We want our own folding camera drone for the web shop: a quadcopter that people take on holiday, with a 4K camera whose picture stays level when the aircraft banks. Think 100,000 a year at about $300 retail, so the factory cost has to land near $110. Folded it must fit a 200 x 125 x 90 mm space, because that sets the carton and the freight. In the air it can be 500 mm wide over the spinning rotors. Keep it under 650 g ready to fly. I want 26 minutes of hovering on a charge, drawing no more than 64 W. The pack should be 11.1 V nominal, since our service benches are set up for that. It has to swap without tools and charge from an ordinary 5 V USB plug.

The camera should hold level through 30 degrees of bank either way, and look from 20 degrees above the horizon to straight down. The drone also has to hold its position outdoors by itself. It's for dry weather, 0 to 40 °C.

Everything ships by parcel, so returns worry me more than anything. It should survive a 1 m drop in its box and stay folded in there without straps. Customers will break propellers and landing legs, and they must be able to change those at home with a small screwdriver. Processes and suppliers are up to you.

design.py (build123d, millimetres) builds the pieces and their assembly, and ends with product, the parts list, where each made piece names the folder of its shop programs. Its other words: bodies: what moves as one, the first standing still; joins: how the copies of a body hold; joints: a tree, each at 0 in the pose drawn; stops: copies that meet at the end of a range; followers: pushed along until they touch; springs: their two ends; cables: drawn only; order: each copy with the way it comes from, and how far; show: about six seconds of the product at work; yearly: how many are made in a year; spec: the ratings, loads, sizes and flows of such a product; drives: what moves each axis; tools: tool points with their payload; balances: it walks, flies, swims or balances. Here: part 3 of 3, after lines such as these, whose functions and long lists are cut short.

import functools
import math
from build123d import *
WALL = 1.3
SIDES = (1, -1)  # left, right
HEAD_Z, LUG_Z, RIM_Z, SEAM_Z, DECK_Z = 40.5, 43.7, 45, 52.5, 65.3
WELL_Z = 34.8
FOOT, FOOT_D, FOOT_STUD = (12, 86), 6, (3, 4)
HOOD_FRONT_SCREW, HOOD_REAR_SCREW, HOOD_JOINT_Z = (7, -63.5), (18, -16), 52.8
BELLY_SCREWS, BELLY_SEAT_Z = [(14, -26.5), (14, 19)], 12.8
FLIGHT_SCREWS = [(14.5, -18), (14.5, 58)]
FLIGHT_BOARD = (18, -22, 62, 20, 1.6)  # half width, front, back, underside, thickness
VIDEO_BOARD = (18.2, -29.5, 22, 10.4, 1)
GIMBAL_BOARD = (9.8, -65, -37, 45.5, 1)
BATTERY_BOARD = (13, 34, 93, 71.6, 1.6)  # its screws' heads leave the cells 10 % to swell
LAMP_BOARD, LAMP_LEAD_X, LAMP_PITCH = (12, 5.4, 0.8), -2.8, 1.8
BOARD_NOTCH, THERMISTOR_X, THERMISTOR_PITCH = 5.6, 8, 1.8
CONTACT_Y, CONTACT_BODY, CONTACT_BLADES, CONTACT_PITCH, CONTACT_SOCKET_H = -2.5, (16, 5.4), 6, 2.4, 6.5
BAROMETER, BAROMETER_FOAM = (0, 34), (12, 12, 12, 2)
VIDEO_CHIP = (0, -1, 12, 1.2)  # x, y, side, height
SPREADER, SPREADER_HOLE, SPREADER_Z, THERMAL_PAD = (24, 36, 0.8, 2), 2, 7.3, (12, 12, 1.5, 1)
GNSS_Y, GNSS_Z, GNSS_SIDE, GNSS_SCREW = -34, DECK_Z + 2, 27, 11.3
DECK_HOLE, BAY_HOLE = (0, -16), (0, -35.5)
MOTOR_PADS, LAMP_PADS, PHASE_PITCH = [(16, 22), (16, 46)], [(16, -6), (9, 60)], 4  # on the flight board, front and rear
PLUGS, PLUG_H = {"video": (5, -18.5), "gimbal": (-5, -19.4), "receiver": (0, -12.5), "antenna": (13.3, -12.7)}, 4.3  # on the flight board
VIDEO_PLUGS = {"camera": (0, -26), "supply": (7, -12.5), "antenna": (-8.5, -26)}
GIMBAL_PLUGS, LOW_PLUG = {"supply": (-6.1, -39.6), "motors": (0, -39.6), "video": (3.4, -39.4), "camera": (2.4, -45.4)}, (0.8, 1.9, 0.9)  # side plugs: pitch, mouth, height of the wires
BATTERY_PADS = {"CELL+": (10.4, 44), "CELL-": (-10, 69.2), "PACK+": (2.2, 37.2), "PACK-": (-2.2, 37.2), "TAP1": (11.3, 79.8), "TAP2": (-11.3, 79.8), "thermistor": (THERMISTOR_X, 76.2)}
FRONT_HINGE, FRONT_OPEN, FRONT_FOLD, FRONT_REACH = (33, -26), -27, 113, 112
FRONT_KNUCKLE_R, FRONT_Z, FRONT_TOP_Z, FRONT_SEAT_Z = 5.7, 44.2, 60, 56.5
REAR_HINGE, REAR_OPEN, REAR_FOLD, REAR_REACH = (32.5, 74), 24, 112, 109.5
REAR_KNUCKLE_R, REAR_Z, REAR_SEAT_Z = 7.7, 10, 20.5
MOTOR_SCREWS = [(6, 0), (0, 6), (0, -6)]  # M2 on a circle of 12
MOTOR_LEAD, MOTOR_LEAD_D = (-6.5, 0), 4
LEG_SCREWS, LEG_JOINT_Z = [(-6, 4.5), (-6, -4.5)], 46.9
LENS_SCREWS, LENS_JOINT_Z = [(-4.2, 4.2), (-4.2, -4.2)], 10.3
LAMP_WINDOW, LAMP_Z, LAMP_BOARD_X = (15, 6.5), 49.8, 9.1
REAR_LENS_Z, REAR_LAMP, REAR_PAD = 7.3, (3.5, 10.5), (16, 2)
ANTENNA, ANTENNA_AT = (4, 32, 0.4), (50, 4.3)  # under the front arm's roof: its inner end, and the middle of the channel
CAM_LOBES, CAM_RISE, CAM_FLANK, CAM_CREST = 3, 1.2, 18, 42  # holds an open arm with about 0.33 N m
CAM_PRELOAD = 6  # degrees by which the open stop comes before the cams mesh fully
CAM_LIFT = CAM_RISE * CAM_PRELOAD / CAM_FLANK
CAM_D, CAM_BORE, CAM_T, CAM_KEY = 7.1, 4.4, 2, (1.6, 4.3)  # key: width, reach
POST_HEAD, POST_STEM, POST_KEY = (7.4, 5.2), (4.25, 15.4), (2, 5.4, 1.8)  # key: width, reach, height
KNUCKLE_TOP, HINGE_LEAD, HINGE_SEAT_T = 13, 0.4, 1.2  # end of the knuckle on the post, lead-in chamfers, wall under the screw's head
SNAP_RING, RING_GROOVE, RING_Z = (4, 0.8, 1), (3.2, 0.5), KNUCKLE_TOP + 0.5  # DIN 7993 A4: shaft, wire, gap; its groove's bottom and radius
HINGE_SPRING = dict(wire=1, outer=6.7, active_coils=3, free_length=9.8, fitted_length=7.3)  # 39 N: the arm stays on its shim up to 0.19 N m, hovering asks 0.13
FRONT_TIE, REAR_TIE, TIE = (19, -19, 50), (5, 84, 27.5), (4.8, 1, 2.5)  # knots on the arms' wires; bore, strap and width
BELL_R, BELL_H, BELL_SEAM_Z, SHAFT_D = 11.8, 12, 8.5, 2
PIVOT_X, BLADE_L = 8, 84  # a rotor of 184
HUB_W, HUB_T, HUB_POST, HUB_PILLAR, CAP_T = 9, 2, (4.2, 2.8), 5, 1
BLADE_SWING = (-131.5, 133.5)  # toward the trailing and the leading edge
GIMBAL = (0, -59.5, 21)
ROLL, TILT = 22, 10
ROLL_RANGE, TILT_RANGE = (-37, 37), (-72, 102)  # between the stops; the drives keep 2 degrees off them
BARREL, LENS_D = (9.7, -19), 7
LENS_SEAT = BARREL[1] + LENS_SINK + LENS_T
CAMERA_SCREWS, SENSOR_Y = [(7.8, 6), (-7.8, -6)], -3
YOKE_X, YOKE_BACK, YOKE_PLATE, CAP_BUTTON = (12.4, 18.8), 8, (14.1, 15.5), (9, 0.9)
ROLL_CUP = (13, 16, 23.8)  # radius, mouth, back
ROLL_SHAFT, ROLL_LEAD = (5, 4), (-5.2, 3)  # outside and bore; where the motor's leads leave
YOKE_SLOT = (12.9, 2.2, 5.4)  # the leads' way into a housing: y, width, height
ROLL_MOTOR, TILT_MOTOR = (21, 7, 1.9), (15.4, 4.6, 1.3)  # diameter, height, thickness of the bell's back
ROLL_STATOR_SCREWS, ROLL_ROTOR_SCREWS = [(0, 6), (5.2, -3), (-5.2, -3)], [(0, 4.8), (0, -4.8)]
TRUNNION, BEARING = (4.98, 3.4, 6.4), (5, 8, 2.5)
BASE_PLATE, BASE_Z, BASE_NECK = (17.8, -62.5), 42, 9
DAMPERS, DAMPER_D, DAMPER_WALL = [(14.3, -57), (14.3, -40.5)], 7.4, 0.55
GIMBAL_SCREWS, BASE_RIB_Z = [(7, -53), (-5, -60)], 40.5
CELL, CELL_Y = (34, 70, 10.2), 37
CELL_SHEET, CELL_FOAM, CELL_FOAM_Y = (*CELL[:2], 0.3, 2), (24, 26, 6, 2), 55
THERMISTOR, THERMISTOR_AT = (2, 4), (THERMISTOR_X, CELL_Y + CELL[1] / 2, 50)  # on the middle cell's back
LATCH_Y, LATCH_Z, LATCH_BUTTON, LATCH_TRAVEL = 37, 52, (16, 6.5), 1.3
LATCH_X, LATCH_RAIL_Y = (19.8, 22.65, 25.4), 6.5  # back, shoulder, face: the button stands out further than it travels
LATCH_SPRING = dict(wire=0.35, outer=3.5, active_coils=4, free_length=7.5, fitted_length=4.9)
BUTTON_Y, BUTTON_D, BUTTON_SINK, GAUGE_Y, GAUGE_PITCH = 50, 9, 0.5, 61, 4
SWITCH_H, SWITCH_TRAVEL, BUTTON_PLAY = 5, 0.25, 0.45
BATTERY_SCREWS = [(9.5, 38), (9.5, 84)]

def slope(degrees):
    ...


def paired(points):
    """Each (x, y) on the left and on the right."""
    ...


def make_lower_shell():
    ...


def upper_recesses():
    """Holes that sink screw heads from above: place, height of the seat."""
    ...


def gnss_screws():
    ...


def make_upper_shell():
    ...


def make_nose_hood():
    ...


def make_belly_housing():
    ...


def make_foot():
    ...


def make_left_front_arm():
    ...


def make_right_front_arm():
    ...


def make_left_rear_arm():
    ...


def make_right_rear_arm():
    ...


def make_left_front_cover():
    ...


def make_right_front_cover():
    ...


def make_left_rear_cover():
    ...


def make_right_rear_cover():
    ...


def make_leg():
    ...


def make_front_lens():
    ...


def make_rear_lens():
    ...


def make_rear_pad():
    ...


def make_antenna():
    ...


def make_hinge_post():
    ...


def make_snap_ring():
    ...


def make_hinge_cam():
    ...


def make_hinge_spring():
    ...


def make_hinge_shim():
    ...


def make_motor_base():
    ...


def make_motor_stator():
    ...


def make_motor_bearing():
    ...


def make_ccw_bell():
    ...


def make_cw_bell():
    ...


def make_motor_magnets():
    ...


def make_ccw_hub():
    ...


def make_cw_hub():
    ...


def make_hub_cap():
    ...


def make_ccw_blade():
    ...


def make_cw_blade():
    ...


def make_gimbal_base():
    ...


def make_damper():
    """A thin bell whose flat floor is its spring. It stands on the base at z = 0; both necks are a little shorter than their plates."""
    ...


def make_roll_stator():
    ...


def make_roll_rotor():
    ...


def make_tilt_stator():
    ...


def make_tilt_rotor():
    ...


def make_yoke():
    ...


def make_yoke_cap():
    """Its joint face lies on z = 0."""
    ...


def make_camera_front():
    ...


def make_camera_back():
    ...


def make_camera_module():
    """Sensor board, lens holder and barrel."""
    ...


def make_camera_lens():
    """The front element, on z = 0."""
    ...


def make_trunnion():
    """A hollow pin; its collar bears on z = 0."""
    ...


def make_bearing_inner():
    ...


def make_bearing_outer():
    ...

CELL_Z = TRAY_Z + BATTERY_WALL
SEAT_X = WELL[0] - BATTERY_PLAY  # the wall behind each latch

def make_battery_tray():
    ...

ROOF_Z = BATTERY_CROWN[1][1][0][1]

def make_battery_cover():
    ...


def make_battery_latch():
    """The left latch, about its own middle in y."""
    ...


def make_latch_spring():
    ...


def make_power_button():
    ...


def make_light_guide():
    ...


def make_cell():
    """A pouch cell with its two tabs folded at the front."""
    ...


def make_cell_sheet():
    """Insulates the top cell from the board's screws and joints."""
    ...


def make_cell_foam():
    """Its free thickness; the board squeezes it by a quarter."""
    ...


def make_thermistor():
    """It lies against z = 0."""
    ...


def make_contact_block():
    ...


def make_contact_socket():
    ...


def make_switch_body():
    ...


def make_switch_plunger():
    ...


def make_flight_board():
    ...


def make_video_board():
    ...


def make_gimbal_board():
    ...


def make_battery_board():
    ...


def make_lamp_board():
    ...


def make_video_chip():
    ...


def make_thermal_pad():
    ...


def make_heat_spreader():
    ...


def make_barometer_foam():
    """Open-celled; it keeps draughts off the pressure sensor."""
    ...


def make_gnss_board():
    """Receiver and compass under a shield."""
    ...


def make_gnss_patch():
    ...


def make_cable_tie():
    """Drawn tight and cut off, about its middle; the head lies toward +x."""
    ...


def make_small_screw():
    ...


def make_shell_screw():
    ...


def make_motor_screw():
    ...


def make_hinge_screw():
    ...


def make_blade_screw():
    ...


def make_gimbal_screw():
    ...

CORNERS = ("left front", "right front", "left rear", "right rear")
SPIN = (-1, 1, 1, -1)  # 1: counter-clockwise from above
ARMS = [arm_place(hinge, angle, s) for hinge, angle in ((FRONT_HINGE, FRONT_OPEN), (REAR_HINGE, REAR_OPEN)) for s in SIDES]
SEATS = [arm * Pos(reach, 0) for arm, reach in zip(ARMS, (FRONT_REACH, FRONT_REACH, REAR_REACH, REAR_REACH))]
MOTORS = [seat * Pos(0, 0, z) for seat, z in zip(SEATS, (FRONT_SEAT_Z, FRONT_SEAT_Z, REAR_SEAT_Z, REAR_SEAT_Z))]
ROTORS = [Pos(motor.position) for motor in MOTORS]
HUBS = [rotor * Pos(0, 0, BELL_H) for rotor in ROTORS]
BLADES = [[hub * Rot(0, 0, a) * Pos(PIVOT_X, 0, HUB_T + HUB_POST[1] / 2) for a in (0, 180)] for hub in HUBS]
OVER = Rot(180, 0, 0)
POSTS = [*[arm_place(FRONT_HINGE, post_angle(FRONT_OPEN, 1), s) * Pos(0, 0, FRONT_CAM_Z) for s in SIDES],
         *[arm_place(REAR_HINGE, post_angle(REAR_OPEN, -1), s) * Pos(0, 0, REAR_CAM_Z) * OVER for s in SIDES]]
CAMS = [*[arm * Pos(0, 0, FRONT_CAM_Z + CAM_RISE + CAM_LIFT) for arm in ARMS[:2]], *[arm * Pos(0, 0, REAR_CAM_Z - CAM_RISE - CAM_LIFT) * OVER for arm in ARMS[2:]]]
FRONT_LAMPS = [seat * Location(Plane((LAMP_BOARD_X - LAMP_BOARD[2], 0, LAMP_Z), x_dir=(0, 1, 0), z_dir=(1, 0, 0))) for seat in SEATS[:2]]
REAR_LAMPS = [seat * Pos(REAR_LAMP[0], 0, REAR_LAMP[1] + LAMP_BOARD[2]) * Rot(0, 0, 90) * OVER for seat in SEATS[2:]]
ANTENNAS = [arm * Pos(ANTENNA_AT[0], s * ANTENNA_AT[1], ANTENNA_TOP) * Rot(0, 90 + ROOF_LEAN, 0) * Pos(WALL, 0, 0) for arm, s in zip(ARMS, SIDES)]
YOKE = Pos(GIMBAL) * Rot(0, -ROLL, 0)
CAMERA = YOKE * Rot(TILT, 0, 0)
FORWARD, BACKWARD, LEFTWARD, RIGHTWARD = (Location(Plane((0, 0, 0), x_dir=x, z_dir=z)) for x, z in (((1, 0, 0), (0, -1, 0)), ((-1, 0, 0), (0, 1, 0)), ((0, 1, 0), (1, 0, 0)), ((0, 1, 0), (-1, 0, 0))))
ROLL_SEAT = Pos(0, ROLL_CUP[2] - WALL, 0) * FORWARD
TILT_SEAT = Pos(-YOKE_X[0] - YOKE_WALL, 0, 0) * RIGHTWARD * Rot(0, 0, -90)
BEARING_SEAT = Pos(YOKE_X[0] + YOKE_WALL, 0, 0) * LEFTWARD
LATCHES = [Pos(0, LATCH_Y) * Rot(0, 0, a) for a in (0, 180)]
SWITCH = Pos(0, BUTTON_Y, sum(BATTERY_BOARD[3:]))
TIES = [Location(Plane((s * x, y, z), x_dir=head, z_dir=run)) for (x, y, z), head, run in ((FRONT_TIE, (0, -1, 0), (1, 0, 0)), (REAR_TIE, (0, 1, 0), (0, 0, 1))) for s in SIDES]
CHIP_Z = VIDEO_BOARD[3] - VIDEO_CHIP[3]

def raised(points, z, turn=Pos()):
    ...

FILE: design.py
SMALL_SCREWS = {
    "legs": [seat * place for seat in SEATS[:2] for place in raised(LEG_SCREWS, LEG_JOINT_Z - 1.2, OVER)],
    "lenses": [seat * place for seat in SEATS[2:] for place in raised(LENS_SCREWS, LENS_JOINT_Z - 1.3, OVER)],
    "belly": raised(paired(BELLY_SCREWS), BELLY_SEAT_Z),
    "flight board": raised(paired(FLIGHT_SCREWS), sum(FLIGHT_BOARD[3:])),
    "receiver": raised(gnss_screws(), GNSS_Z + 0.8),
    "hood rear": raised(paired([HOOD_REAR_SCREW]), DECK_Z - WALL, OVER),
    "hood front": raised(paired([HOOD_FRONT_SCREW]), HOOD_JOINT_Z - WALL, OVER),
    "camera": [CAMERA * BACKWARD * place for place in raised(CAMERA_SCREWS, 2.5)],
    "battery board": raised(paired(BATTERY_SCREWS), BATTERY_BOARD[3], OVER),
    "gimbal board": raised(GIMBAL_SCREWS, sum(GIMBAL_BOARD[3:])),
}
SHELL_SCREWS = [Pos(*p, z) for p, z in upper_recesses()[:-2]]
HINGE_SCREWS = [post * Pos(0, 0, POST_STEM[1] + HINGE_SEAT_T) for post in POSTS]
GIMBAL_MOTOR_SCREWS = [*[Pos(GIMBAL) * BACKWARD * place for place in raised(ROLL_STATOR_SCREWS, ROLL_CUP[2])], *[YOKE * FORWARD * place for place in raised(ROLL_ROTOR_SCREWS, -YOKE_PLATE[0])]]

if __name__ == "__main__":
    leg, foot, damper, cell, latch = make_leg(), make_foot(), make_damper(), make_cell(), make_battery_latch()
    front_lens, rear_lens, rear_pad, lamp_board, antenna = make_front_lens(), make_rear_lens(), make_rear_pad(), make_lamp_board(), make_antenna()
    post, cam, hinge_spring, shim, latch_spring = make_hinge_post(), make_hinge_cam(), make_hinge_spring(), make_hinge_shim(), make_latch_spring()
    base, stator, bearing, magnets = make_motor_base(), make_motor_stator(), make_motor_bearing(), make_motor_magnets()
    ccw_bell, cw_bell, ccw_hub, cw_hub = make_ccw_bell(), make_cw_bell(), make_ccw_hub(), make_cw_hub()
    hub_cap, ccw_blade, cw_blade, yoke_cap = make_hub_cap(), make_ccw_blade(), make_cw_blade(), make_yoke_cap()
    small_screw, shell_screw, hinge_screw, snap_ring, cable_tie = make_small_screw(), make_shell_screw(), make_hinge_screw(), make_snap_ring(), make_cable_tie()
    motor_screw, blade_screw, gimbal_screw = make_motor_screw(), make_blade_screw(), make_gimbal_screw()
    assembly = Compound(children=[
        Pos() * make_lower_shell(),  # Lower shell-1
        Pos() * make_upper_shell(),  # Upper shell-1
        Pos() * make_nose_hood(),  # Nose hood-1
        Pos() * make_belly_housing(),  # Belly housing-1
        *[Pos(*p) * foot for p in paired([FOOT])],  # Foot
        ARMS[0] * make_left_front_arm(),  # Left front arm-1
        ARMS[1] * make_right_front_arm(),  # Right front arm-1
        ARMS[2] * make_left_rear_arm(),  # Left rear arm-1
        ARMS[3] * make_right_rear_arm(),  # Right rear arm-1
        ARMS[0] * make_left_front_cover(),  # Left front cover-1
        ARMS[1] * make_right_front_cover(),  # Right front cover-1
        ARMS[2] * make_left_rear_cover(),  # Left rear cover-1
        ARMS[3] * make_right_rear_cover(),  # Right rear cover-1
        *[seat * leg for seat in SEATS[:2]],  # Landing leg
        *[seat * front_lens for seat in SEATS[:2]],  # Front lamp lens
        *[seat * rear_lens for seat in SEATS[2:]],  # Rear lamp lens
        *[seat * Pos(0, 0, REAR_LENS_Z - REAR_PAD[1]) * rear_pad for seat in SEATS[2:]],  # Rear pad
        *[place * lamp_board for place in FRONT_LAMPS + REAR_LAMPS],  # Lamp board
        *[place * antenna for place in ANTENNAS],  # Antenna
        *[place * post for place in POSTS],  # Hinge post
        *[place * cam for place in CAMS],  # Hinge cam
        *[place * Pos(0, 0, CAM_T) * hinge_spring for place in CAMS],  # Hinge spring
        *[place * Pos(0, 0, KNUCKLE_TOP) * shim for place in POSTS],  # Hinge shim
        *[place * Pos(0, 0, RING_Z) * snap_ring for place in POSTS],  # Hinge snap ring
        *[place * base for place in MOTORS],  # Rotor motor base
        *[place * stator for place in MOTORS],  # Rotor motor stator
        *[place * Pos(0, 0, z) * bearing for place in MOTORS for z in (0.8, 6.5)],  # Rotor motor bearing
        *[place * ccw_bell for place, spin in zip(ROTORS, SPIN) if spin > 0],  # Rotor motor bell CCW
        *[place * cw_bell for place, spin in zip(ROTORS, SPIN) if spin < 0],  # Rotor motor bell CW
        *[place * magnets for place in ROTORS],  # Rotor motor magnets
        *[place * ccw_hub for place, spin in zip(HUBS, SPIN) if spin > 0],  # Propeller hub CCW
        *[place * cw_hub for place, spin in zip(HUBS, SPIN) if spin < 0],  # Propeller hub CW
        *[place * Pos(0, 0, HUB_T + HUB_POST[1]) * hub_cap for place in HUBS],  # Hub cap
        *[place * ccw_blade for pair, spin in zip(BLADES, SPIN) if spin > 0 for place in pair],  # Propeller blade CCW
        *[place * cw_blade for pair, spin in zip(BLADES, SPIN) if spin < 0 for place in pair],  # Propeller blade CW
        Pos(0, 0, FLIGHT_BOARD[3]) * make_flight_board(),  # Flight board-1
        Pos() * make_contact_block(),  # Contact block-1
        Pos(*BAROMETER, WELL_Z - WALL - BAROMETER_FOAM[2]) * make_barometer_foam(),  # Barometer foam-1
        Pos(0, 0, VIDEO_BOARD[3]) * make_video_board(),  # Video board-1
        Pos(*VIDEO_CHIP[:2], CHIP_Z) * make_video_chip(),  # Video processor-1
        Pos(*VIDEO_CHIP[:2], SPREADER_Z + SPREADER[2]) * make_thermal_pad(),  # Thermal pad-1
        Pos(*VIDEO_CHIP[:2], SPREADER_Z) * make_heat_spreader(),  # Heat spreader-1
        Pos(0, GNSS_Y, GNSS_Z) * make_gnss_board(),  # Satellite receiver-1
        Pos(0, GNSS_Y, GNSS_Z + 0.8) * make_gnss_patch(),  # Satellite patch antenna-1
        *[Pos(*p, BASE_Z + WALL) * damper for p in paired(DAMPERS)],  # Gimbal damper
        Pos() * make_gimbal_base(),  # Gimbal base-1
        Pos(0, 0, GIMBAL_BOARD[3]) * make_gimbal_board(),  # Gimbal board-1
        Pos(GIMBAL) * ROLL_SEAT * make_roll_stator(),  # Roll motor stator-1
        YOKE * ROLL_SEAT * make_roll_rotor(),  # Roll motor rotor-1
        YOKE * make_yoke(),  # Gimbal yoke-1
        *[YOKE * Pos(s * YOKE_X[1], 0, 0) * way * yoke_cap for s, way in zip(SIDES, (LEFTWARD, RIGHTWARD))],  # Yoke cap
        YOKE * TILT_SEAT * make_tilt_stator(),  # Tilt motor stator-1
        CAMERA * TILT_SEAT * make_tilt_rotor(),  # Tilt motor rotor-1
        YOKE * BEARING_SEAT * make_bearing_outer(),  # Tilt bearing outer ring-1
        CAMERA * BEARING_SEAT * make_bearing_inner(),  # Tilt bearing inner ring-1
        CAMERA * BEARING_SEAT * Pos(0, 0, BEARING[2]) * make_trunnion(),  # Trunnion-1
        CAMERA * make_camera_front(),  # Camera front-1
        CAMERA * make_camera_back(),  # Camera back-1
        CAMERA * make_camera_module(),  # Camera module-1
        CAMERA * Pos(0, LENS_SEAT, 0) * FORWARD * make_camera_lens(),  # Camera lens-1
        Pos() * make_battery_tray(),  # Battery tray-1
        Pos() * make_battery_cover(),  # Battery cover-1
        *[Pos(0, CELL_Y, CELL_Z + k * CELL[2]) * cell for k in range(3)],  # Cell
        Pos(0, CELL_Y, CELL_Z + 3 * CELL[2]) * make_cell_sheet(),  # Cell sheet-1
        Pos(0, CELL_FOAM_Y, CELL_Z + 3 * CELL[2] + CELL_SHEET[2]) * make_cell_foam(),  # Cell foam-1
        Pos(THERMISTOR_AT) * BACKWARD * make_thermistor(),  # Cell thermistor-1
        Pos() * make_contact_socket(),  # Contact socket-1
        Pos(0, 0, BATTERY_BOARD[3]) * make_battery_board(),  # Battery board-1
        SWITCH * make_switch_body(),  # Power switch body-1
        SWITCH * make_switch_plunger(),  # Power switch plunger-1
        Pos(0, BUTTON_Y) * make_power_button(),  # Power button-1
        Pos() * make_light_guide(),  # Light guide-1
        *[place * latch for place in LATCHES],  # Battery latch
        *[place * Pos(SEAT_X - 0.05, 0, LATCH_Z) * LEFTWARD * latch_spring for place in LATCHES],  # Latch spring
        *[place * small_screw for places in SMALL_SCREWS.values() for place in places],  # Small screw
        *[place * cable_tie for place in TIES],  # Cable tie
        *[place * shell_screw for place in SHELL_SCREWS],  # Shell screw
        *[place * hinge_screw for place in HINGE_SCREWS],  # Hinge screw
        *[motor * place * motor_screw for motor in MOTORS for place in raised(MOTOR_SCREWS, -WALL, OVER)],  # Motor screw
        *[hub_place * place * blade_screw for hub_place in HUBS for place in raised(paired([(PIVOT_X, 0)]), HUB_T + HUB_POST[1] + CAP_T)],  # Blade screw
        *[place * gimbal_screw for place in GIMBAL_MOTOR_SCREWS],  # Gimbal screw
    ])


# ================================================================ product
GREY, BLACK, CHARCOAL = "#5c6068 plastic", "#1b1b1e plastic", "#3a3c42 plastic"
ROTOR_MOTOR = "brushless outrunner motor 1805, 1500 KV, 11.1 V, 8 A, shaft 2"
ROLL_DRIVE = "brushless gimbal motor 1703, 5 V, 0.8 A, hollow shaft 5 x 4, with Hall encoder and loose crimped leads"
TILT_DRIVE = "brushless gimbal motor 1202, 5 V, 0.6 A, D shaft 3, with Hall encoder and loose crimped leads"
CAMERA_UNIT = "4K camera module, 100 degree lens, with inertial sensor and 20-way micro-coaxial lead, 3.3 V"
RECEIVER = "satellite receiver module with patch antenna and compass, 5 V"
TACT = "tactile switch 6 x 6 x 5, surface mount, 1.6 N"
TILT_BEARING = "ball bearing MR85ZZ, 5 x 8 x 2.5"


def made(name, material, finish, **more):
    return {name: {"folder": name.lower().replace(" ", "_"), "material": material, "finish": finish, **more}}


def bought(name, what, material, finish, grams, **more):
    return {name: {"bought": what, "material": material, "finish": finish, "grams": grams, **more}}


def bought_handed(name, *data, **more):
    """A bought piece that comes in two hands."""
    return {k: v for hand in ("CCW", "CW") for k, v in bought(f"{name} {hand}", *data, **more).items()}


def tapped(d, pitch, points, z0, z1):
    return [{"male": False, "d": d, "pitch": pitch, "from": [*p, z0], "to": [*p, z1]} for p in points]

PIECES = {
    **{k: v for name in ("Lower shell", "Upper shell", "Nose hood", "Belly housing", *[f"{c.capitalize()} {kind}" for c in CORNERS for kind in ("arm", "cover")]) for k, v in made(name, "PC-ABS", GREY).items()},
    **made("Landing leg", "PC-ABS", CHARCOAL),
    **made("Foot", "rubber EPDM", "#2c2d31 rubber"),
    **made("Rear pad", "rubber EPDM", "#3a3c42 rubber"),
    **made("Front lamp lens", "PC", "#d6d6de plastic"),
    **made("Rear lamp lens", "PC", "#d6d6de plastic"),
    **made("Hinge post", "zinc", "zinc"),
    **made("Hinge cam", "acetal (POM)", "white plastic"),
    **made("Hinge spring", "stainless steel 304", "stainless steel"),
    **made("Latch spring", "stainless steel 304", "stainless steel"),
    **{k: v for name in ("Propeller hub CCW", "Propeller hub CW", "Hub cap", "Propeller blade CCW", "Propeller blade CW") for k, v in made(name, "PA6-GF30", BLACK).items()},
    **{k: v for name in ("Gimbal base", "Gimbal yoke", "Yoke cap", "Camera front", "Camera back") for k, v in made(name, "PC-ABS", "#2a2a2e plastic").items()},
    **made("Gimbal damper", "silicone", "#222224 rubber"),
    **made("Trunnion", "brass C360", "brass"),
    **{k: v for name in ("Battery tray", "Battery cover", "Battery latch", "Power button") for k, v in made(name, "PC-ABS V0", GREY).items()},
    **made("Light guide", "PC", "clear"),
    **made("Cell sheet", "PET", "white plastic"),
    **made("Cell foam", "foam", "black foam"),
    **made("Barometer foam", "foam", "black foam"),
    **made("Thermal pad", "silicone", "#8fa6c4 rubber"),
    **made("Heat spreader", "aluminium 5052-H32", "aluminium"),
    **{k: v for name in ("Flight board", "Video board", "Gimbal board", "Battery board", "Lamp board") for k, v in made(name, "FR4", "black").items()},
    **bought("Rotor motor base", ROTOR_MOTOR, "aluminium", "black anodised", 2.5, threads=tapped(2, 0.4, MOTOR_SCREWS, 0, 2.9)),
    **bought("Rotor motor stator", ROTOR_MOTOR, "copper on silicon steel", "copper", 9),
    **bought("Rotor motor bearing", ROTOR_MOTOR, "steel", "steel", 0.25),
    **bought_handed("Rotor motor bell", ROTOR_MOTOR, "aluminium and steel", "aluminium", 7.5, threads=tapped(2, 0.4, paired([(PIVOT_X, 0)]), BELL_H, 9.7)),
    **bought("Rotor motor magnets", ROTOR_MOTOR, "NdFeB", "nickel", 3.5),
    **bought("Roll motor stator", ROLL_DRIVE, "copper on silicon steel", "copper", 5.5, threads=tapped(1.6, 0.35, ROLL_STATOR_SCREWS, 0, 2)),
    **bought("Roll motor rotor", ROLL_DRIVE, "aluminium and steel", "black anodised", 5, threads=tapped(1.6, 0.35, ROLL_ROTOR_SCREWS, ROLL_MOTOR[1], ROLL_MOTOR[1] - ROLL_MOTOR[2])),
    **bought("Tilt motor stator", TILT_DRIVE, "copper on silicon steel", "copper", 2.2),
    **bought("Tilt motor rotor", TILT_DRIVE, "aluminium and steel", "black anodised", 2.6),
    **bought("Tilt bearing outer ring", TILT_BEARING, "steel", "steel", 0.25),
    **bought("Tilt bearing inner ring", TILT_BEARING, "steel", "steel", 0.15),
    **bought("Camera module", CAMERA_UNIT, "PC and FR4", "black plastic", 3.5),
    **bought("Camera lens", CAMERA_UNIT, "glass", "#2a2166 glass", 0.1),
    **bought("Satellite receiver", RECEIVER, "FR4", "#1d3a5c plastic", 4),
    **bought("Satellite patch antenna", RECEIVER, "ceramic", "#d8b48c plastic", 6.5),
    **bought("Antenna", "strip antenna 2.4 and 5.8 GHz, 4 x 32, adhesive, with 1.13 coaxial lead and U.FL plug", "FR4", "black plastic", 0.15),
    **bought("Video processor", "4K video processor with memory, BGA 12 x 12, 1.2 W", "epoxy", "black plastic", 0.5),
    **bought("Cell", "lithium polymer pouch cell 1023470, 3.7 V, 3 Ah, 11.1 Wh, 15 C", "lithium polymer", "aluminium", 59),
    **bought("Contact block", "battery blade connector, 6 poles, upright, flanged, 15 A a pole", "PA6 and gilt brass", "black plastic", 3),
    **bought("Contact socket", "battery blade socket, 6 poles, 15 A a pole", "PA6 and gilt bronze", "black plastic", 1.6),
    **bought("Power switch body", TACT, "pa6", "black plastic", 0.25),
    **bought("Power switch plunger", TACT, "pom", "grey plastic", 0.034),
    **bought("Cable tie", "cable tie 2.5 x 100", "pa6", "black plastic", 0.1),
    **bought("Hinge snap ring", "round wire snap ring DIN 7993 A4, on a shaft 4, wire 0.8", "spring steel", "steel", 0.05, flexible=True),
    **bought("Cell thermistor", "NTC thermistor 10k, B 3950, epoxy bead 2 x 4, with leads", "epoxy", "black plastic", 0.05),
    "Hinge shim": {"bought": "NYLON M5"},
    "Small screw": {"bought": "TAPPING 1.7x6"},
    "Shell screw": {"bought": "TAPPING 2.2x6.5"},
    # the machine screws come with a locking patch on their threads
    "Motor screw": {"bought": "ISO7045 M2x4"},
    "Hinge screw": {"bought": "ISO7045 M2x6"},
    "Blade screw": {"bought": "ISO7045 M2x8", "finish": "blackened steel"},
    "Gimbal screw": {"bought": "ISO7045 M1.6x3"},
}

ARM_NAMES = [f"{corner.capitalize()} arm-1" for corner in CORNERS]
COVER_NAMES = [f"{corner.capitalize()} cover-1" for corner in CORNERS]
BLADE_NAMES = [[f"Propeller blade {'CCW' if spin > 0 else 'CW'}-{2 * SPIN[:k].count(spin) + n}" for n in (1, 2)] for k, spin in enumerate(SPIN)]


def handed(name, k):
    """The copy, at that corner, of a piece made in two hands."""
    return f"{name} {'CCW' if SPIN[k] > 0 else 'CW'}-{SPIN[:k].count(SPIN[k]) + 1}"


def copies(name, *numbers):
    return [f"{name}-{n}" for n in numbers]


def small_screws(use):
    first = sum(len(SMALL_SCREWS[earlier]) for earlier in list(SMALL_SCREWS)[:list(SMALL_SCREWS).index(use)])
    return copies("Small screw", *range(first + 1, first + len(SMALL_SCREWS[use]) + 1))


def at(place, *point):
    return [round(v, 3) for v in (place * Pos(*point)).position] if point else at(place, 0, 0, 0)


def way(place, *vector):
    return [round(b - a, 4) for a, b in zip(place.position, (place * Pos(*vector)).position)]


def motor_fixed(k):
    return [f"Rotor motor base-{k + 1}", f"Rotor motor stator-{k + 1}", *copies("Rotor motor bearing", 2 * k + 1, 2 * k + 2)]


def motor_turning(k):
    return [handed("Rotor motor bell", k), f"Rotor motor magnets-{k + 1}"]


def motor_screws(k):
    return copies("Motor screw", *range(3 * k + 1, 3 * k + 4))


def tip_screws(k):
    return (small_screws("legs") + small_screws("lenses"))[2 * k:2 * k + 2]


def tip_pieces(k):
    return [f"{name}-{k % 2 + 1}" for name in (("Landing leg", "Front lamp lens", "Antenna") if k < 2 else ("Rear lamp lens", "Rear pad"))] + [f"Lamp board-{k + 1}"]


BODIES = {"frame": ["Lower shell-1"]}
JOINTS, STOPS, FOLLOWERS, SPRINGS, DRIVES, JOINS = [], [], [], [], [], []
FOLDED_ROTOR = [(-30, -118, 66), (-30, 66, -118), (-42, -118, 66), (-42, 66, -118)]  # turn of each rotor and of its two blades, stowed along the arm
FOLDED = [{f"{c} rotor": turn, f"{c} blade 1": first, f"{c} blade 2": second} for c, (turn, first, second) in zip(CORNERS, FOLDED_ROTOR)]
for k, corner in enumerate(CORNERS):
    front, side, n = k < 2, SIDES[k % 2], k + 1
    arm, rotor, cam, fold = (f"{corner} {word}" for word in ("arm", "rotor", "cam", "fold"))
    up, travel = (1, FRONT_FOLD) if front else (-1, REAR_FOLD)
    BODIES[arm] = [ARM_NAMES[k], COVER_NAMES[k], *tip_pieces(k), *tip_screws(k), *motor_fixed(k), *motor_screws(k), f"Hinge spring-{n}"]
    BODIES[cam] = [f"Hinge cam-{n}"]
    BODIES[rotor] = [*motor_turning(k), handed("Propeller hub", k), f"Hub cap-{n}", *copies("Blade screw", 2 * k + 1, 2 * k + 2)]
    first = FOLDED[k] | (FOLDED[k + 2] | {f"{CORNERS[k + 2]} fold": REAR_FOLD} if front else {})
    JOINTS += [
        {"name": fold, "type": "hinge", "on": "frame", "moves": arm, "at": at(CAMS[k]), "axis": [0, 0, side * up], "range": [0, travel], "after": first, "lifted": front, "holds_by": [f"Hinge cam-{n}", f"Hinge post-{n}"]},
        {"name": cam, "type": "slide", "on": arm, "moves": cam, "at": at(CAMS[k]), "axis": [0, 0, up], "range": [round(CAM_RISE * (360 / CAM_LOBES - travel - CAM_PRELOAD) / CAM_FLANK - CAM_LIFT, 2), round(CAM_RISE - CAM_LIFT, 2)]},
        {"name": rotor, "type": "hinge", "on": arm, "moves": rotor, "at": at(MOTORS[k], 0, 0, 5), "axis": [0, 0, SPIN[k]]},
    ]
    STOPS += [{"joint": fold, "at": end, "between": [ARM_NAMES[k], "Upper shell-1" if front else "Lower shell-1"]} for end in (0, travel)]
    FOLLOWERS.append({"joint": cam, "between": [f"Hinge cam-{n}", f"Hinge post-{n}"], "toward": -1})
    SPRINGS.append({"copy": f"Hinge spring-{n}", "from": [arm, at(CAMS[k], 0, 0, CAM_T + HINGE_SPRING["fitted_length"])], "to": [cam, at(CAMS[k], 0, 0, CAM_T)]})
    DRIVES.append({"joint": rotor, "by": [f"Rotor motor stator-{n}", handed("Rotor motor bell", k)], "rated": 0.03, "peak": 0.05, "speed": 57000})
    for b, (name, place) in enumerate(zip(BLADE_NAMES[k], BLADES[k])):
        blade = f"{corner} blade {b + 1}"
        BODIES[blade] = [name]
        JOINTS.append({"name": blade, "type": "hinge", "on": rotor, "moves": blade, "at": at(place), "axis": [0, 0, SPIN[k]], "range": list(BLADE_SWING), "holds_by": "load"})
        STOPS += [{"joint": blade, "at": end, "between": [name, handed("Propeller hub", k) if end < 0 else f"Hub cap-{n}"]} for end in BLADE_SWING]
    JOINS += [[COVER_NAMES[k], ARM_NAMES[k], "weld"], [f"Hub cap-{n}", handed("Propeller hub", k), "weld"]]
    lens = f"{'Front' if front else 'Rear'} lamp lens-{k % 2 + 1}"
    JOINS.append([f"Lamp board-{n}", lens, "glue"])
    JOINS += [[lens, ARM_NAMES[k], "glue"], [f"Antenna-{n}", ARM_NAMES[k], "glue"]] if front else [[f"Rear pad-{n - 2}", lens, "glue"]]  # antenna and pad are self-adhesive

CAMERA_PIECES = ["Camera front-1", "Camera back-1", "Camera module-1", "Camera lens-1", *small_screws("camera")]
BATTERY_PIECES = ["Battery tray-1", "Battery cover-1", *copies("Cell", 1, 2, 3), "Cell sheet-1", "Cell foam-1", "Cell thermistor-1", "Contact socket-1", "Battery board-1", "Power switch body-1", "Light guide-1", *small_screws("battery board")]
BODIES |= {
    "yoke": ["Gimbal yoke-1", "Roll motor rotor-1", *copies("Yoke cap", 1, 2), "Tilt motor stator-1", "Tilt bearing outer ring-1", *copies("Gimbal screw", 4, 5)],
    "camera": [*CAMERA_PIECES, "Tilt motor rotor-1", "Tilt bearing inner ring-1", "Trunnion-1"],
    "battery": BATTERY_PIECES + copies("Latch spring", 1, 2),
    "left latch": ["Battery latch-1"],
    "right latch": ["Battery latch-2"],
    "power button": ["Power button-1", "Power switch plunger-1"],  # the button lies loose on the plunger and can lift by its play
}
JOINTS += [
    {"name": "gimbal roll", "type": "hinge", "on": "frame", "moves": "yoke", "at": at(YOKE, 0, ROLL_CUP[1] + 3, 0), "axis": [0, -1, 0], "range": [a - ROLL for a in ROLL_RANGE]},
    {"name": "gimbal tilt", "type": "hinge", "on": "yoke", "moves": "camera", "at": at(YOKE), "axis": way(YOKE, 1, 0, 0), "range": [a - TILT for a in TILT_RANGE]},
    {"name": "battery", "type": "slide", "on": "frame", "moves": "battery", "at": [0, CELL_Y, RIM_Z], "axis": [0, 0, 1], "range": [0, 50], "comes_out": True, "holds_by": ["Battery latch-1", "Upper shell-1"],
     "after": {"left latch": LATCH_TRAVEL, "right latch": LATCH_TRAVEL}},
    {"name": "power button", "type": "slide", "on": "battery", "moves": "power button", "at": [0, BUTTON_Y, ROOF_Z], "axis": [0, 0, -1], "range": [0, SWITCH_TRAVEL]},
]
for n, (name, place) in enumerate(zip(("left latch", "right latch"), LATCHES), 1):
    JOINTS.append({"name": name, "type": "slide", "on": "battery", "moves": name, "at": at(place, LATCH_X[1], 0, LATCH_Z), "axis": way(place, -1, 0, 0), "range": [0, LATCH_TRAVEL]})
    STOPS += [{"joint": name, "at": 0, "between": [f"Battery latch-{n}", "Battery cover-1"]}, {"joint": name, "at": LATCH_TRAVEL, "between": [f"Battery latch-{n}", "Battery tray-1"]}]
    SPRINGS.append({"copy": f"Latch spring-{n}", "from": ["battery", at(place, SEAT_X - 0.05, 0, LATCH_Z)], "to": [name, at(place, SEAT_X - 0.05 + LATCH_SPRING["fitted_length"], 0, LATCH_Z)]})
STOPS += [{"joint": "gimbal roll", "at": end - ROLL, "between": ["Gimbal yoke-1", "Gimbal base-1"]} for end in ROLL_RANGE]
STOPS += [{"joint": "gimbal tilt", "at": end - TILT, "between": ["Camera front-1", "Gimbal yoke-1"]} for end in TILT_RANGE]
STOPS.append({"joint": "battery", "at": 0, "between": ["Battery tray-1", "Upper shell-1"]})
DRIVES += [
    {"joint": "gimbal roll", "by": ["Roll motor stator-1", "Roll motor rotor-1"], "rated": 0.005, "peak": 0.01, "speed": 100},
    {"joint": "gimbal tilt", "by": ["Tilt motor stator-1", "Tilt motor rotor-1"], "rated": 0.0025, "peak": 0.005, "speed": 100},
]
JOINS += [
    *[[name, "Lower shell-1", "glue"] for name in copies("Foot", 1, 2)],
    *[[name, other, "snap"] for name in copies("Gimbal damper", 1, 2, 3, 4) for other in ("Lower shell-1", "Gimbal base-1")],  # soft heads, pulled through their holes
    ["Contact block-1", "Flight board-1", "solder"], ["Video processor-1", "Video board-1", "solder"],
    ["Power switch body-1", "Battery board-1", "solder"],
    ["Thermal pad-1", "Heat spreader-1", "glue"],  # it clings by its own tack and is squeezed by a quarter
    *[[name, "Gimbal yoke-1", "glue"] for name in ("Yoke cap-1", "Yoke cap-2", "Tilt motor stator-1", "Tilt bearing outer ring-1")],
    ["Trunnion-1", "Tilt bearing inner ring-1", "glue"], ["Trunnion-1", "Camera front-1", "glue"], ["Tilt motor rotor-1", "Camera back-1", "glue"], ["Camera module-1", "Camera front-1", "glue"],
    ["Contact socket-1", "Battery tray-1", "glue"], ["Light guide-1", "Battery cover-1", "glue"], ["Cell thermistor-1", "Cell-2", "glue"],
    ["Battery cover-1", "Battery tray-1", "weld"],
    # double-sided tape or an adhesive back
    ["Cell-1", "Battery tray-1", "glue"], ["Cell-2", "Cell-1", "glue"], ["Cell-3", "Cell-2", "glue"], ["Cell sheet-1", "Cell-3", "glue"], ["Cell foam-1", "Cell sheet-1", "glue"],
    ["Barometer foam-1", "Upper shell-1", "glue"],
]


# ---------------------------------------------------------------- order of assembly
ABOVE, BELOW = [0, 0, 1], [0, 0, -1]


def put(names, source=None, travel=30, **more):
    return {"put": [names] if isinstance(names, str) else names, **({"from": source, "travel": travel} if source else {}), **more}


def group(name, *steps):
    return {"group": name, "steps": list(steps)}


def arm_steps(k):
    """Builds one arm with its motor, lamp and leg or pad; the cover is welded over the laid wires, and the hinge is loaded and locked in the knuckle."""
    corner, n = CORNERS[k], k % 2 + 1
    motor = [put(ARM_NAMES[k]), put(motor_fixed(k) + motor_turning(k), ABOVE), put(motor_screws(k), BELOW)]
    mouth, end = (BELOW, ABOVE) if k < 2 else (ABOVE, BELOW)
    hinge = [put(COVER_NAMES[k], BELOW), *[put(f"Hinge {name}-{k + 1}", mouth) for name in ("spring", "cam", "post")], put(f"Hinge snap ring-{k + 1}", end, 10)]
    if k < 2:
        return [
            group(f"{corner} lamp", put(f"Front lamp lens-{n}"), put(f"Lamp board-{n}", way(SEATS[k], -1, 0, 0), 15)),
            group(f"{corner} arm", *motor, put(f"Antenna-{n}", BELOW), put(f"@{corner} lamp", way(SEATS[k], 1, 0, 0), 15), put(f"Landing leg-{n}", BELOW), put(tip_screws(k), BELOW, 55), *hinge),
        ]
    return [
        group(f"{corner} lamp", put(f"Rear lamp lens-{n}"), put(f"Lamp board-{k + 1}", ABOVE)),
        group(f"{corner} arm", *motor, put(f"@{corner} lamp", BELOW), put(tip_screws(k), BELOW), put(f"Rear pad-{n}", BELOW), *hinge),
    ]


def hinge_steps(k):
    arm, shim = put(f"@{CORNERS[k]} arm", ABOVE, 70), put(f"Hinge shim-{k + 1}", ABOVE, 70)
    return [arm, shim] if k < 2 else [shim, arm, put(f"Hinge screw-{k + 1}", BELOW)]


def closed_rotor(k):
    """Two blades on their hub, under a cap that is welded on."""
    return group(f"{CORNERS[k]} rotor", put(handed("Propeller hub", k)), put(BLADE_NAMES[k], ABOVE), put(f"Hub cap-{k + 1}", ABOVE))


def rotor_steps(k):
    return [put(f"@{CORNERS[k]} rotor", ABOVE), put(copies("Blade screw", 2 * k + 1, 2 * k + 2), ABOVE)]


LEFT, RIGHT, BEHIND, AHEAD = way(YOKE, 1, 0, 0), way(YOKE, -1, 0, 0), [0, 1, 0], [0, -1, 0]
ORDER = [
    *[step for k in range(4) for step in arm_steps(k)],
    *[closed_rotor(k) for k in range(4)],
    group("video board", put("Video board-1"), put("Video processor-1", BELOW)),
    group("belly", put("Belly housing-1"), put("Heat spreader-1", ABOVE), put("Thermal pad-1", ABOVE), put("@video board", ABOVE)),
    group("flight board", put("Flight board-1"), put("Contact block-1", ABOVE)),
    group("top", put("Upper shell-1"), put("Barometer foam-1", BELOW), put(["Satellite receiver-1", "Satellite patch antenna-1"], ABOVE), put(small_screws("receiver"), ABOVE),
          put("Nose hood-1", ABOVE), put(small_screws("hood rear"), BELOW, 55)),
    group("camera", put("Camera front-1"), put(["Camera module-1", "Camera lens-1"], way(CAMERA, 0, 1, 0)), put("Camera back-1", way(CAMERA, 0, 1, 0)), put(small_screws("camera"), way(CAMERA, 0, 1, 0))),
    group("gimbal", put("Gimbal base-1"), put(["Roll motor stator-1", "Roll motor rotor-1"], AHEAD, 40), put(copies("Gimbal screw", 1, 2, 3), BEHIND),
          put("Gimbal yoke-1", AHEAD, 40), put(copies("Gimbal screw", 4, 5), AHEAD, 40), put(["Tilt bearing outer ring-1", "Tilt bearing inner ring-1"], LEFT), put("@camera", AHEAD),
          put(["Tilt motor stator-1", "Tilt motor rotor-1"], RIGHT), put("Trunnion-1", LEFT), put("Yoke cap-1", LEFT), put("Yoke cap-2", RIGHT),
          put("Gimbal board-1", ABOVE), put(small_screws("gimbal board"), ABOVE)),
    group("battery board", put("Battery board-1"), put(["Power switch body-1", "Power switch plunger-1"], ABOVE)),
    group("battery top", put("Battery cover-1"), put("Light guide-1", BELOW, 45), put("Power button-1", BELOW, 45), put("@battery board", path=[[0, -1.1, 0], [0, 0, -40]]), put(small_screws("battery board"), BELOW)),
    *[group(f"latch {n}", put(f"Battery latch-{n}"), put(f"Latch spring-{n}", way(place, -1, 0, 0), 10)) for n, place in enumerate(LATCHES, 1)],
    group("battery", put("Battery tray-1"), put("Contact socket-1", ABOVE), *[put(name, ABOVE, 40) for name in (*copies("Cell", 1, 2, 3), "Cell sheet-1", "Cell foam-1")],
          put("Cell thermistor-1", BEHIND), put("@latch 1", ABOVE), put("@latch 2", ABOVE), put("@battery top", ABOVE, 40)),
    group("aircraft", put("Lower shell-1"), put(copies("Foot", 1, 2), BELOW), put(copies("Gimbal damper", 1, 2, 3, 4), BELOW, 50),
          put("@belly", BELOW), put(small_screws("belly"), ABOVE, 60), put("@flight board", ABOVE, 60), put(small_screws("flight board"), ABOVE, 60),
          *[step for k in range(4) for step in hinge_steps(k)], put(copies("Cable tie", 1, 2, 3, 4), in_place="tied"),
          put("@top", ABOVE, 70), put(copies("Shell screw", *range(1, 7)) + copies("Hinge screw", 1, 2), ABOVE, 60), put(small_screws("hood front"), BELOW, 55),
          put("@gimbal", BELOW, 55),
          *[step for k in range(4) for step in rotor_steps(k)]),
    put("@battery"),  # in use the aircraft stands and the battery comes down into it, its latches giving way
    put("@aircraft", BELOW, 50, aside={"Battery latch-1": [-LATCH_TRAVEL, 0, 0], "Battery latch-2": [LATCH_TRAVEL, 0, 0]}),
]


# ---------------------------------------------------------------- wiring
# Rails: 11.1 V, 24 A peak, from the three cells through the battery board's 40 A fuse and switch, the socket and the contact block to the flight board; leads of 16 AWG.
#        Three step-downs of 2 A on the flight board, each from 11.1 V: 3.3 V, 0.3 A, for controller, sensors, radio and speed controllers alone;
#        5 V, 1.2 A, for video board (fuse 1.25 A), satellite receiver and lamps (fuse 0.25 A); 5 V, 1.4 A peak, for the gimbal board (fuse 2 A, plugs 2.5 A, 28 AWG).
#        5 V, at most 1.7 A, from the battery's USB socket to its three-cell charger, which gives up to 0.6 A, to 12.6 V, through the pack's shunt and switches;
#        it lowers its draw until the plug holds 4.6 V.
# Rotor motors, 8 A peak in the windings, 6 A from the rail: controllers U5 to U8 and their bridges on the flight board, three wires of 22 AWG through each arm; no brakes, no encoders.
# Roll and tilt motors, 0.8 and 0.6 A peak, and their Hall encoders: drivers U2, U3 and controller U1 of the gimbal board. Their phase wires, 30 AWG, and
#        the encoders' four-core leads are threaded with bare crimps, which then snap into one plug, 1.5 A a contact with this wire.
# Camera and its inertial sensor: a micro-coaxial lead, whose slim plug passes lengthwise through trunnion and roll shaft, to the gimbal board.
# Flat cable and gimbal supply are plugged in the body and left hanging from the bay's roof; their loops let the gimbal be plugged in outside the bay.
# Lamps: switch Q49 of the flight board, a pair through each arm.  Antennas: left front arm to the flight board's radio, right front arm to the video board's.
# Cell taps and thermistor: monitor U1 of the battery board.
# Leads between plugs run pin for pin, red on plus and black on ground; a lamp's red wire joins LAMP+ to the lamp board's +5V.
# Phases A, B, C take black, red, yellow; a clockwise rotor has black and yellow changed over.
# There is no stop button on the aircraft: the handset stops the motors, and the power button or lifting the battery cuts the supply.
FLIGHT_TOP, VIDEO_TOP, GIMBAL_TOP, BATTERY_TOP = (sum(board[3:]) for board in (FLIGHT_BOARD, VIDEO_BOARD, GIMBAL_BOARD, BATTERY_BOARD))
POWER_WIRE, PHASE_WIRE, BEND = 2.6, 1.5, 3.2  # over the insulation; bend radius in diameters
PHASE_COLOURS, SIGNAL_COLOURS = ["black", "red", "yellow"], ["red", "black", "white", "yellow", "green", "blue"]


def course(runs):
    """Bodies, corners and the ways between them, along runs of (body, place, corners)."""
    bodies, points = zip(*[(body, (place * Pos(*p)).position) for body, place, some in runs for p in some])
    return bodies, points, [(b - a).normalized() for a, b in zip(points, points[1:])]


def cable(d, finish, *runs):
    """A lead along a course, with its corners rounded."""
    bodies, points, ways = course(runs)
    turns = [0, *[slope(a.get_angle(b) / 2) for a, b in zip(ways, ways[1:])], 0]
    room = [(points[k + 1] - points[k]).length / (turns[k] + turns[k + 1] + 1e-6) for k in range(len(ways))]
    laid = [(bodies[0], points[0], ways[0])]
    for k, (a, b) in enumerate(zip(ways, ways[1:]), 1):
        radius = min(max(BEND * d, 3), room[k - 1], room[k])
        middle = [(points[k] + (b - a).normalized() * radius * (math.hypot(1, turns[k]) - 1), (a + b).normalized())] if turns[k] > 0.3 else []
        for p, w in [(points[k] - a * radius * turns[k], a), *middle, (points[k] + b * radius * turns[k], b)]:
            laid += [(bodies[k], p, w)] if min((p - laid[-1][1]).length, (p - points[-1]).length) > 0.6 else []
    laid.append((bodies[-1], points[-1], ways[-1]))
    return {"d": d, "finish": finish, "through": [[body, [round(v, 3) for v in p], [round(v, 3) for v in w]] for body, p, w in laid]}


def loom(d, colours, steps, *runs):
    """Wires laid round one course. An end's step leads from pin 1 to pin 2: there they fan out in the order of their colours, and the loom twists to suit."""
    bodies, points, ways = course(runs)
    count, side, frames, laid = len(colours), Vector(0.3, 0.2, 1), [], []
    for a, b in zip(ways[:1] + ways, ways + ways[-1:]):
        w = (a + b).normalized()
        side = (side - w * side.dot(w)).normalized()
        frames.append((side, w))
    ends = [math.degrees(math.atan2(side.cross(w).dot(Vector(step)), -side.dot(Vector(step)))) for step, (side, w) in zip(steps, (frames[1], frames[-2])) if step]
    twist = ((ends[-1] - ends[0] + 180) % 360 - 180) / (len(points) - 3)
    for n, (p, (side, w)) in enumerate(zip(points, frames)):
        angles = [ends[0] + (n - 1) * twist + (-1) ** k * (k + 0.5) * 180 / count for k in range(count)]
        laid.append([p + side.rotate(Axis((0, 0, 0), w), angle) * (d / 2 / math.sin(math.pi / count)) for angle in angles])
    for step, fan in zip(steps, ((0, 1), (-1, -2))):
        for n in fan if step else ():
            laid[n] = [points[n] + Vector(step) * (k - (count - 1) / 2) for k in range(count)]
    return [cable(d, f"{colour} rubber", *[(body, Pos(), [tuple(ring[k])]) for body, ring in zip(bodies, laid)]) for k, colour in enumerate(colours)]


def fixed(*points):
    return "frame", Pos(), points


def packed(*points):
    return "battery", Pos(), points


def arm_leads(k):
    """Motor wires, lamp pair and, in front, the antenna's lead; drawn for the left side."""
    s, arm = SIDES[k % 2], f"{CORNERS[k]} arm"
    run = lambda points: (arm, ARMS[k], [(u, s * v, z) for u, v, z in points])
    inside = lambda points: fixed(*[(s * x, y, z) for x, y, z in points])
    (mx, my), (lx, ly) = MOTOR_PADS[k // 2], LAMP_PADS[k // 2]
    phases = lambda *runs: loom(PHASE_WIRE, PHASE_COLOURS[::SPIN[k]], [None, (0, s * PHASE_PITCH, 0)], *runs)
    hole, pads = s * LAMP_LEAD_X, [(mx, my, FLIGHT_TOP + 7), (mx, my, FLIGHT_TOP)]
    if k >= 2:  # the loop behind the well gives the 18 that folding draws round the knuckle
        lead, lamp, (x, y, z) = REAR_REACH + MOTOR_LEAD[0], REAR_REACH + REAR_LAMP[0], REAR_TIE
        channel = lambda z: [(70, -4.8, z), (26, -2.8, z), (12.3, -1.2, z), (7.2, 8.4, z)]
        knuckle = lambda z: [(29.5, 84, z), (21, 82.2, z)]
        return [
            *phases(run([(lead, 0, REAR_SEAT_Z + 1), (lead, 0, 14.3), (90, -5, 14.3), *channel(20.9)]),
                    inside([*knuckle(20.9), (x - 0.6, y, 20.9), (x - 0.6, y, 40), (16.5, 81.5, 40), (17.8, 79, 28.6), (18, 64, 28.6), (7, 56, 30.5), *pads])),
            *loom(0.6, SIGNAL_COLOURS[:2], [way(REAR_LAMPS[k - 2], 0, -LAMP_PITCH, 0), (LAMP_PITCH, 0, 0)],
                  run([(lamp, hole, REAR_LAMP[1] + LAMP_BOARD[2]), (lamp, hole, 14), (REAR_REACH - 1, 0, 14), (lead - 1, 0, 11.9), (lead - 7, -6, 12), (88, -8, 14.5), *channel(23.1)]),
                  inside([*knuckle(23.1), (x + 1.7, y, 23.1), (x + 1.7, y, 37.6), (14.3, 81, 37.6), (15.5, 78.5, 26), (17, 70, 26), (16.6, 64, 26), (lx, ly, 26), (lx, ly, FLIGHT_TOP)])),
        ]
    lead, lamp, (x, y, z) = FRONT_REACH + MOTOR_LEAD[0], FRONT_REACH + LAMP_BOARD_X - LAMP_BOARD[2], FRONT_TIE
    channel = lambda dv, z: [(86, 4.3 + dv, z), (31, 4.3 + dv, z), (12.4, dv - 0.7, z), (6.6 + dv, 6.8 + dv, z)]
    knuckle = lambda dy, z: [(33.5, -17.3 + dy, z), (27, y + dy, z)]
    socket = (s * PLUGS["antenna"][0], PLUGS["antenna"][1], FLIGHT_TOP + 1.2) if s > 0 else (*VIDEO_PLUGS["antenna"], VIDEO_TOP + 1.2)
    aerial = [(9.6, -22, 34), (s * socket[0], socket[1], socket[2] + 6), (s * socket[0], *socket[1:])]
    return [
        *phases(run([(lead, 0, FRONT_SEAT_Z + 1), (lead, 0, z - 0.8), *channel(0, z - 0.8)]),
                inside([*knuckle(0, z - 0.8), (12.8, y, z - 0.8), (14.5, -16.5, 30), (15, 4, 29.5), (9.5, 12, 29.5), *pads])),
        *loom(0.6, SIGNAL_COLOURS[:2], [way(FRONT_LAMPS[k], 0, -LAMP_PITCH, 0), (0, LAMP_PITCH, 0)],
              run([(lamp, hole, LAMP_Z), (lamp - 3, hole, LAMP_Z), (FRONT_REACH - 1, 0.8, 48), (lead - 2, 0.8, 46.4), (lead - 9, 4.6, 46.6), (92, 6.8, 48), *channel(0.7, z + 1.6)]),
              inside([*knuckle(0.7, z + 1.6), (10.6, y + 1.2, z + 1.6), (11.6, -15.6, 30), (lx - 2, ly - 3, 26), (lx, ly, 26), (lx, ly, FLIGHT_TOP)])),
        cable(1.13, "grey rubber", run([(ANTENNA_AT[0] - 0.05, ANTENNA_AT[1], 58.8), (ANTENNA_AT[0] - 6, ANTENNA_AT[1], 58.8), *channel(-0.7, z + 1.6)[1:]]),
              inside([*knuckle(-0.7, z + 1.6), (10.6, y - 1.2, z + 1.6), *aerial])),
    ]


def gimbal_leads():
    """From the gimbal board down behind the base: to the roll motor, and through its shaft into the yoke's two housings."""
    (_, y, z), (pitch, mouth, high), slot = GIMBAL, LOW_PLUG, YOKE_SLOT[0] + 0.3
    back, socket = y + ROLL_CUP[2], GIMBAL_PLUGS["motors"][1] + mouth
    plug = lambda way, x: [(way * pitch, socket, GIMBAL_BOARD[3] - high), (way * pitch, back + 1.7, GIMBAL_BOARD[3] - high), (x, back + 1.9, 32)]
    shaft = lambda x, dz: [(x, back + 1.9, z + dz), (x, back - 3, z + dz)]
    plate = lambda s, dz: [(s * 0.3, slot, dz), (s * 15.8, slot, dz)]
    tilt = lambda way, x, dz: (fixed(*plug(way, x - 3), *shaft(x, dz)), ("yoke", YOKE, [*plate(-1, 1.5 * dz), (-14, 7, 1.5 * dz)]))
    roll = lambda way, dz: fixed(*plug(way, way * pitch), (-ROLL_LEAD[0], back + 1.9, z + ROLL_LEAD[1] + dz), (-ROLL_LEAD[0], back - WALL, z + ROLL_LEAD[1] + dz))
    # one loose turn round the trunnion takes up the camera's tilt
    turn = [(x, r * math.cos(math.radians(a)), r * math.sin(math.radians(a))) for x, r, a in ((15.4, 8.6, 30), (15.8, 7.8, 70), (16.3, 7.8, 115), (16.8, 7.8, 160), (17.3, 7.8, 205), (17.8, 7.8, 250), (18.1, 7.4, 290), (18.1, 7.4, 330), (18.1, 7.8, 375))]
    (cx, cy), top = GIMBAL_PLUGS["camera"], GIMBAL_TOP + 1.6
    return [
        *loom(0.55, PHASE_COLOURS, [(pitch, 0, 0), None], *tilt(-5.5, -1, -0.2)), cable(0.9, "grey rubber", *tilt(-2, 0.3, 1.1)),
        *loom(0.55, PHASE_COLOURS, [(pitch, 0, 0), None], roll(5.5, 0.6)), cable(0.9, "grey rubber", roll(2, -0.6)),
        cable(1.1, "black rubber", fixed((cx, cy + 1.2, top), (-2.6, -40, top), (-3.1, back + 1.9, top), (1, back + 2.2, 34), *shaft(0.7, -0.6)),
              ("yoke", YOKE, [*plate(1, 0), *turn, (18.1, -0.6, 0)]), ("camera", CAMERA, [(12, -0.4, 0), (7, 0, 0), (3, -1.6, 0)])),
    ]


def service_loop(x):
    """Up from the body, forward over the bay's roof and back, and down through it: 45 to spare."""
    return [(x, -27, 60), (x, -56, 60), (x, -56, 53.5), (x, BAY_HOLE[1] + 1, 53.5)]


def body_leads():
    (rx, ry), (gx, gy), (vx, vy), (pitch, mouth, high) = PLUGS["receiver"], PLUGS["gimbal"], PLUGS["video"], LOW_PLUG
    (sx, sy), (fx, fy), plug_top = GIMBAL_PLUGS["supply"], GIMBAL_PLUGS["video"], FLIGHT_TOP + PLUG_H
    # the receiver's lead has a turn of 75 to spare, so that it is plugged in with the top held clear
    turn = [(0, ry, 33), (8, -13, 39), (8, -13.5, 58), (-8, -15, 58), (-8, -16.5, 37), (5.5, -18, 37), (5.5, -19.5, 53), (0, DECK_HOLE[1] + 1, 61)]
    return [
        *loom(0.55, SIGNAL_COLOURS, [(-1, 0, 0)] * 2, fixed((rx, ry, plug_top), *turn, (0, DECK_HOLE[1], GNSS_Z + 2.3), (0, GNSS_Y + 13.3, GNSS_Z + 2.3))),
        *loom(0.7, SIGNAL_COLOURS[:4], [(pitch, 0, 0), (-pitch, 0, 0)],
              fixed((gx, gy - mouth, FLIGHT_TOP + high), (gx, -26, FLIGHT_TOP + high), *service_loop(sx), (sx, BAY_HOLE[1] + 1, GIMBAL_TOP + high), (sx, sy + mouth, GIMBAL_TOP + high))),
        *loom(0.55, SIGNAL_COLOURS[:4], [(-1, 0, 0), (1, 0, 0)],
              fixed((vx, vy, plug_top), (vx, vy, 31), (8, -24.5, 31), (7.5, -24.5, VIDEO_TOP + 1.5), (VIDEO_PLUGS["supply"][0], -19, VIDEO_TOP + 1.5), (VIDEO_PLUGS["supply"][0], VIDEO_PLUGS["supply"][1] - 2.8, VIDEO_TOP + 1.5))),
        cable(0.3, "white plastic", fixed((*VIDEO_PLUGS["camera"], VIDEO_TOP + 2), (*VIDEO_PLUGS["camera"], 20), *service_loop(fx), (fx, BAY_HOLE[1] + 1, GIMBAL_TOP + 0.5), (fx, fy + 1.5, GIMBAL_TOP + 0.5))),
    ]


def battery_leads():
    """Each cell lead runs beside the pack lead that carries its current back, so that their fields cancel at the compass."""
    tab_y, tab_z, z = CELL_Y - CELL[1] / 2 - 1.2, [CELL_Z + (k + 0.5) * CELL[2] for k in range(3)], BATTERY_TOP + POWER_WIRE / 2
    beside = BATTERY_PADS["PACK+"][0] + POWER_WIRE + 0.1
    (px, py), (mx, my), (tx, ty), (nx, ny, nz) = BATTERY_PADS["CELL+"], BATTERY_PADS["CELL-"], BATTERY_PADS["thermistor"], THERMISTOR_AT
    return [
        *[cable(POWER_WIRE, colour, packed((x, CONTACT_Y, CELL_Z + CONTACT_SOCKET_H), (x, CONTACT_Y, 45), (x, CONTACT_Y - bow, 54), (x, CONTACT_Y - bow + 0.1, z), (x, y + 1, z)))
          for (x, y), bow, colour in ((BATTERY_PADS["PACK+"], 0.2, "red rubber"), (BATTERY_PADS["PACK-"], 3, "black rubber"))],
        cable(POWER_WIRE, "red rubber", packed((12, tab_y - 1, tab_z[2]), (beside, -1.5, z), (beside, 19, z), (13.2, 32, z + 0.2), (13.2, 39, z + 0.2), (px, py + 1.5, z))),
        cable(POWER_WIRE, "black rubber", packed((-12, tab_y - 1, tab_z[0]), (-10.5, -0.8, 47), (-beside, -0.8, 56), (-beside, -0.8, z), (-beside, 26, z), (-5.4, 41, z + 2.4), (mx, 53, z + 2), (mx, my - 5, z + 1), (mx, my + 1, z))),
        *[cable(0.6, "nickel", packed((x, tab_y, tab_z[k]), (x, tab_y - 2, tab_z[k] + 0.1), (x, tab_y - 2, tab_z[k + 1] - 0.1), (x, tab_y, tab_z[k + 1]))) for k, x in enumerate((14, -14))],
        *[cable(0.7, colour, packed((s * 13, tab_y, tab), (s * 13, tab_y - 3, tab + 1), (s * 18, -2, tab + 4), (s * 17, 0, BATTERY_TOP - 2.1), (s * 16, y - 10, BATTERY_TOP - 1.2), (x, y - 4, BATTERY_TOP + 3.4), (x, y, BATTERY_TOP + 3.4), (x, y, BATTERY_TOP)))
          for s, tab, (x, y), colour in zip(SIDES, tab_z[1:], (BATTERY_PADS["TAP1"], BATTERY_PADS["TAP2"]), ("blue rubber", "yellow rubber"))],  # 3.7 V on the left, 7.4 V on the right
        *loom(0.5, ["black"] * 2, [(0.8, 0, 0), (THERMISTOR_PITCH, 0, 0)], packed((nx, ny + 1, nz + THERMISTOR[1] / 2), (nx, ny + 1, nz + 5), (nx, ty + 4, 59), (tx, ty, 63), (tx, ty, BATTERY_BOARD[3]))),
    ]


CABLES = [*[lead for k in range(4) for lead in arm_leads(k)], *gimbal_leads(), *body_leads(), *battery_leads()]

SPINNING = lambda turns: {f"{corner} rotor": 360 * turns for corner in CORNERS}
STOWED = {name: value + 360 * 12 * name.endswith("rotor") for pose in FOLDED for name, value in pose.items()}
product = {
    "name": "Folding camera quadcopter drone",
    "yearly": 100000,
    "pieces": PIECES,
    "bodies": BODIES,
    "joins": JOINS,
    "joints": JOINTS,
    "stops": STOPS,
    "followers": FOLLOWERS,
    "springs": SPRINGS,
    "drives": DRIVES,
    "tools": [{"on": "Camera front-1", "at": at(CAMERA, 0, BARREL[1], 0), "payload_kg": 0}],
    "balances": True,
    "cables": CABLES,
    "order": ORDER,
    "show": [
        {"move": SPINNING(4) | {"gimbal roll": -ROLL, "gimbal tilt": 70}, "seconds": 1.2, "steady": True},
        {"move": SPINNING(8) | {"gimbal roll": -ROLL - 25, "gimbal tilt": -TILT - 20}, "seconds": 1.2, "steady": True},
        {"move": SPINNING(12) | {"gimbal roll": -ROLL, "gimbal tilt": -TILT}, "seconds": 1.2, "steady": True},
        {"move": STOWED, "seconds": 0.8},
        {"move": {"left rear fold": REAR_FOLD, "right rear fold": REAR_FOLD}, "seconds": 1},
        {"move": {"left front fold": FRONT_FOLD, "right front fold": FRONT_FOLD}, "seconds": 1},
    ],
    "spec": {"grams": 615, "size": [450, None, 83], "volts": 11.1, "watts": 64, "run_hours": 0.44},
}
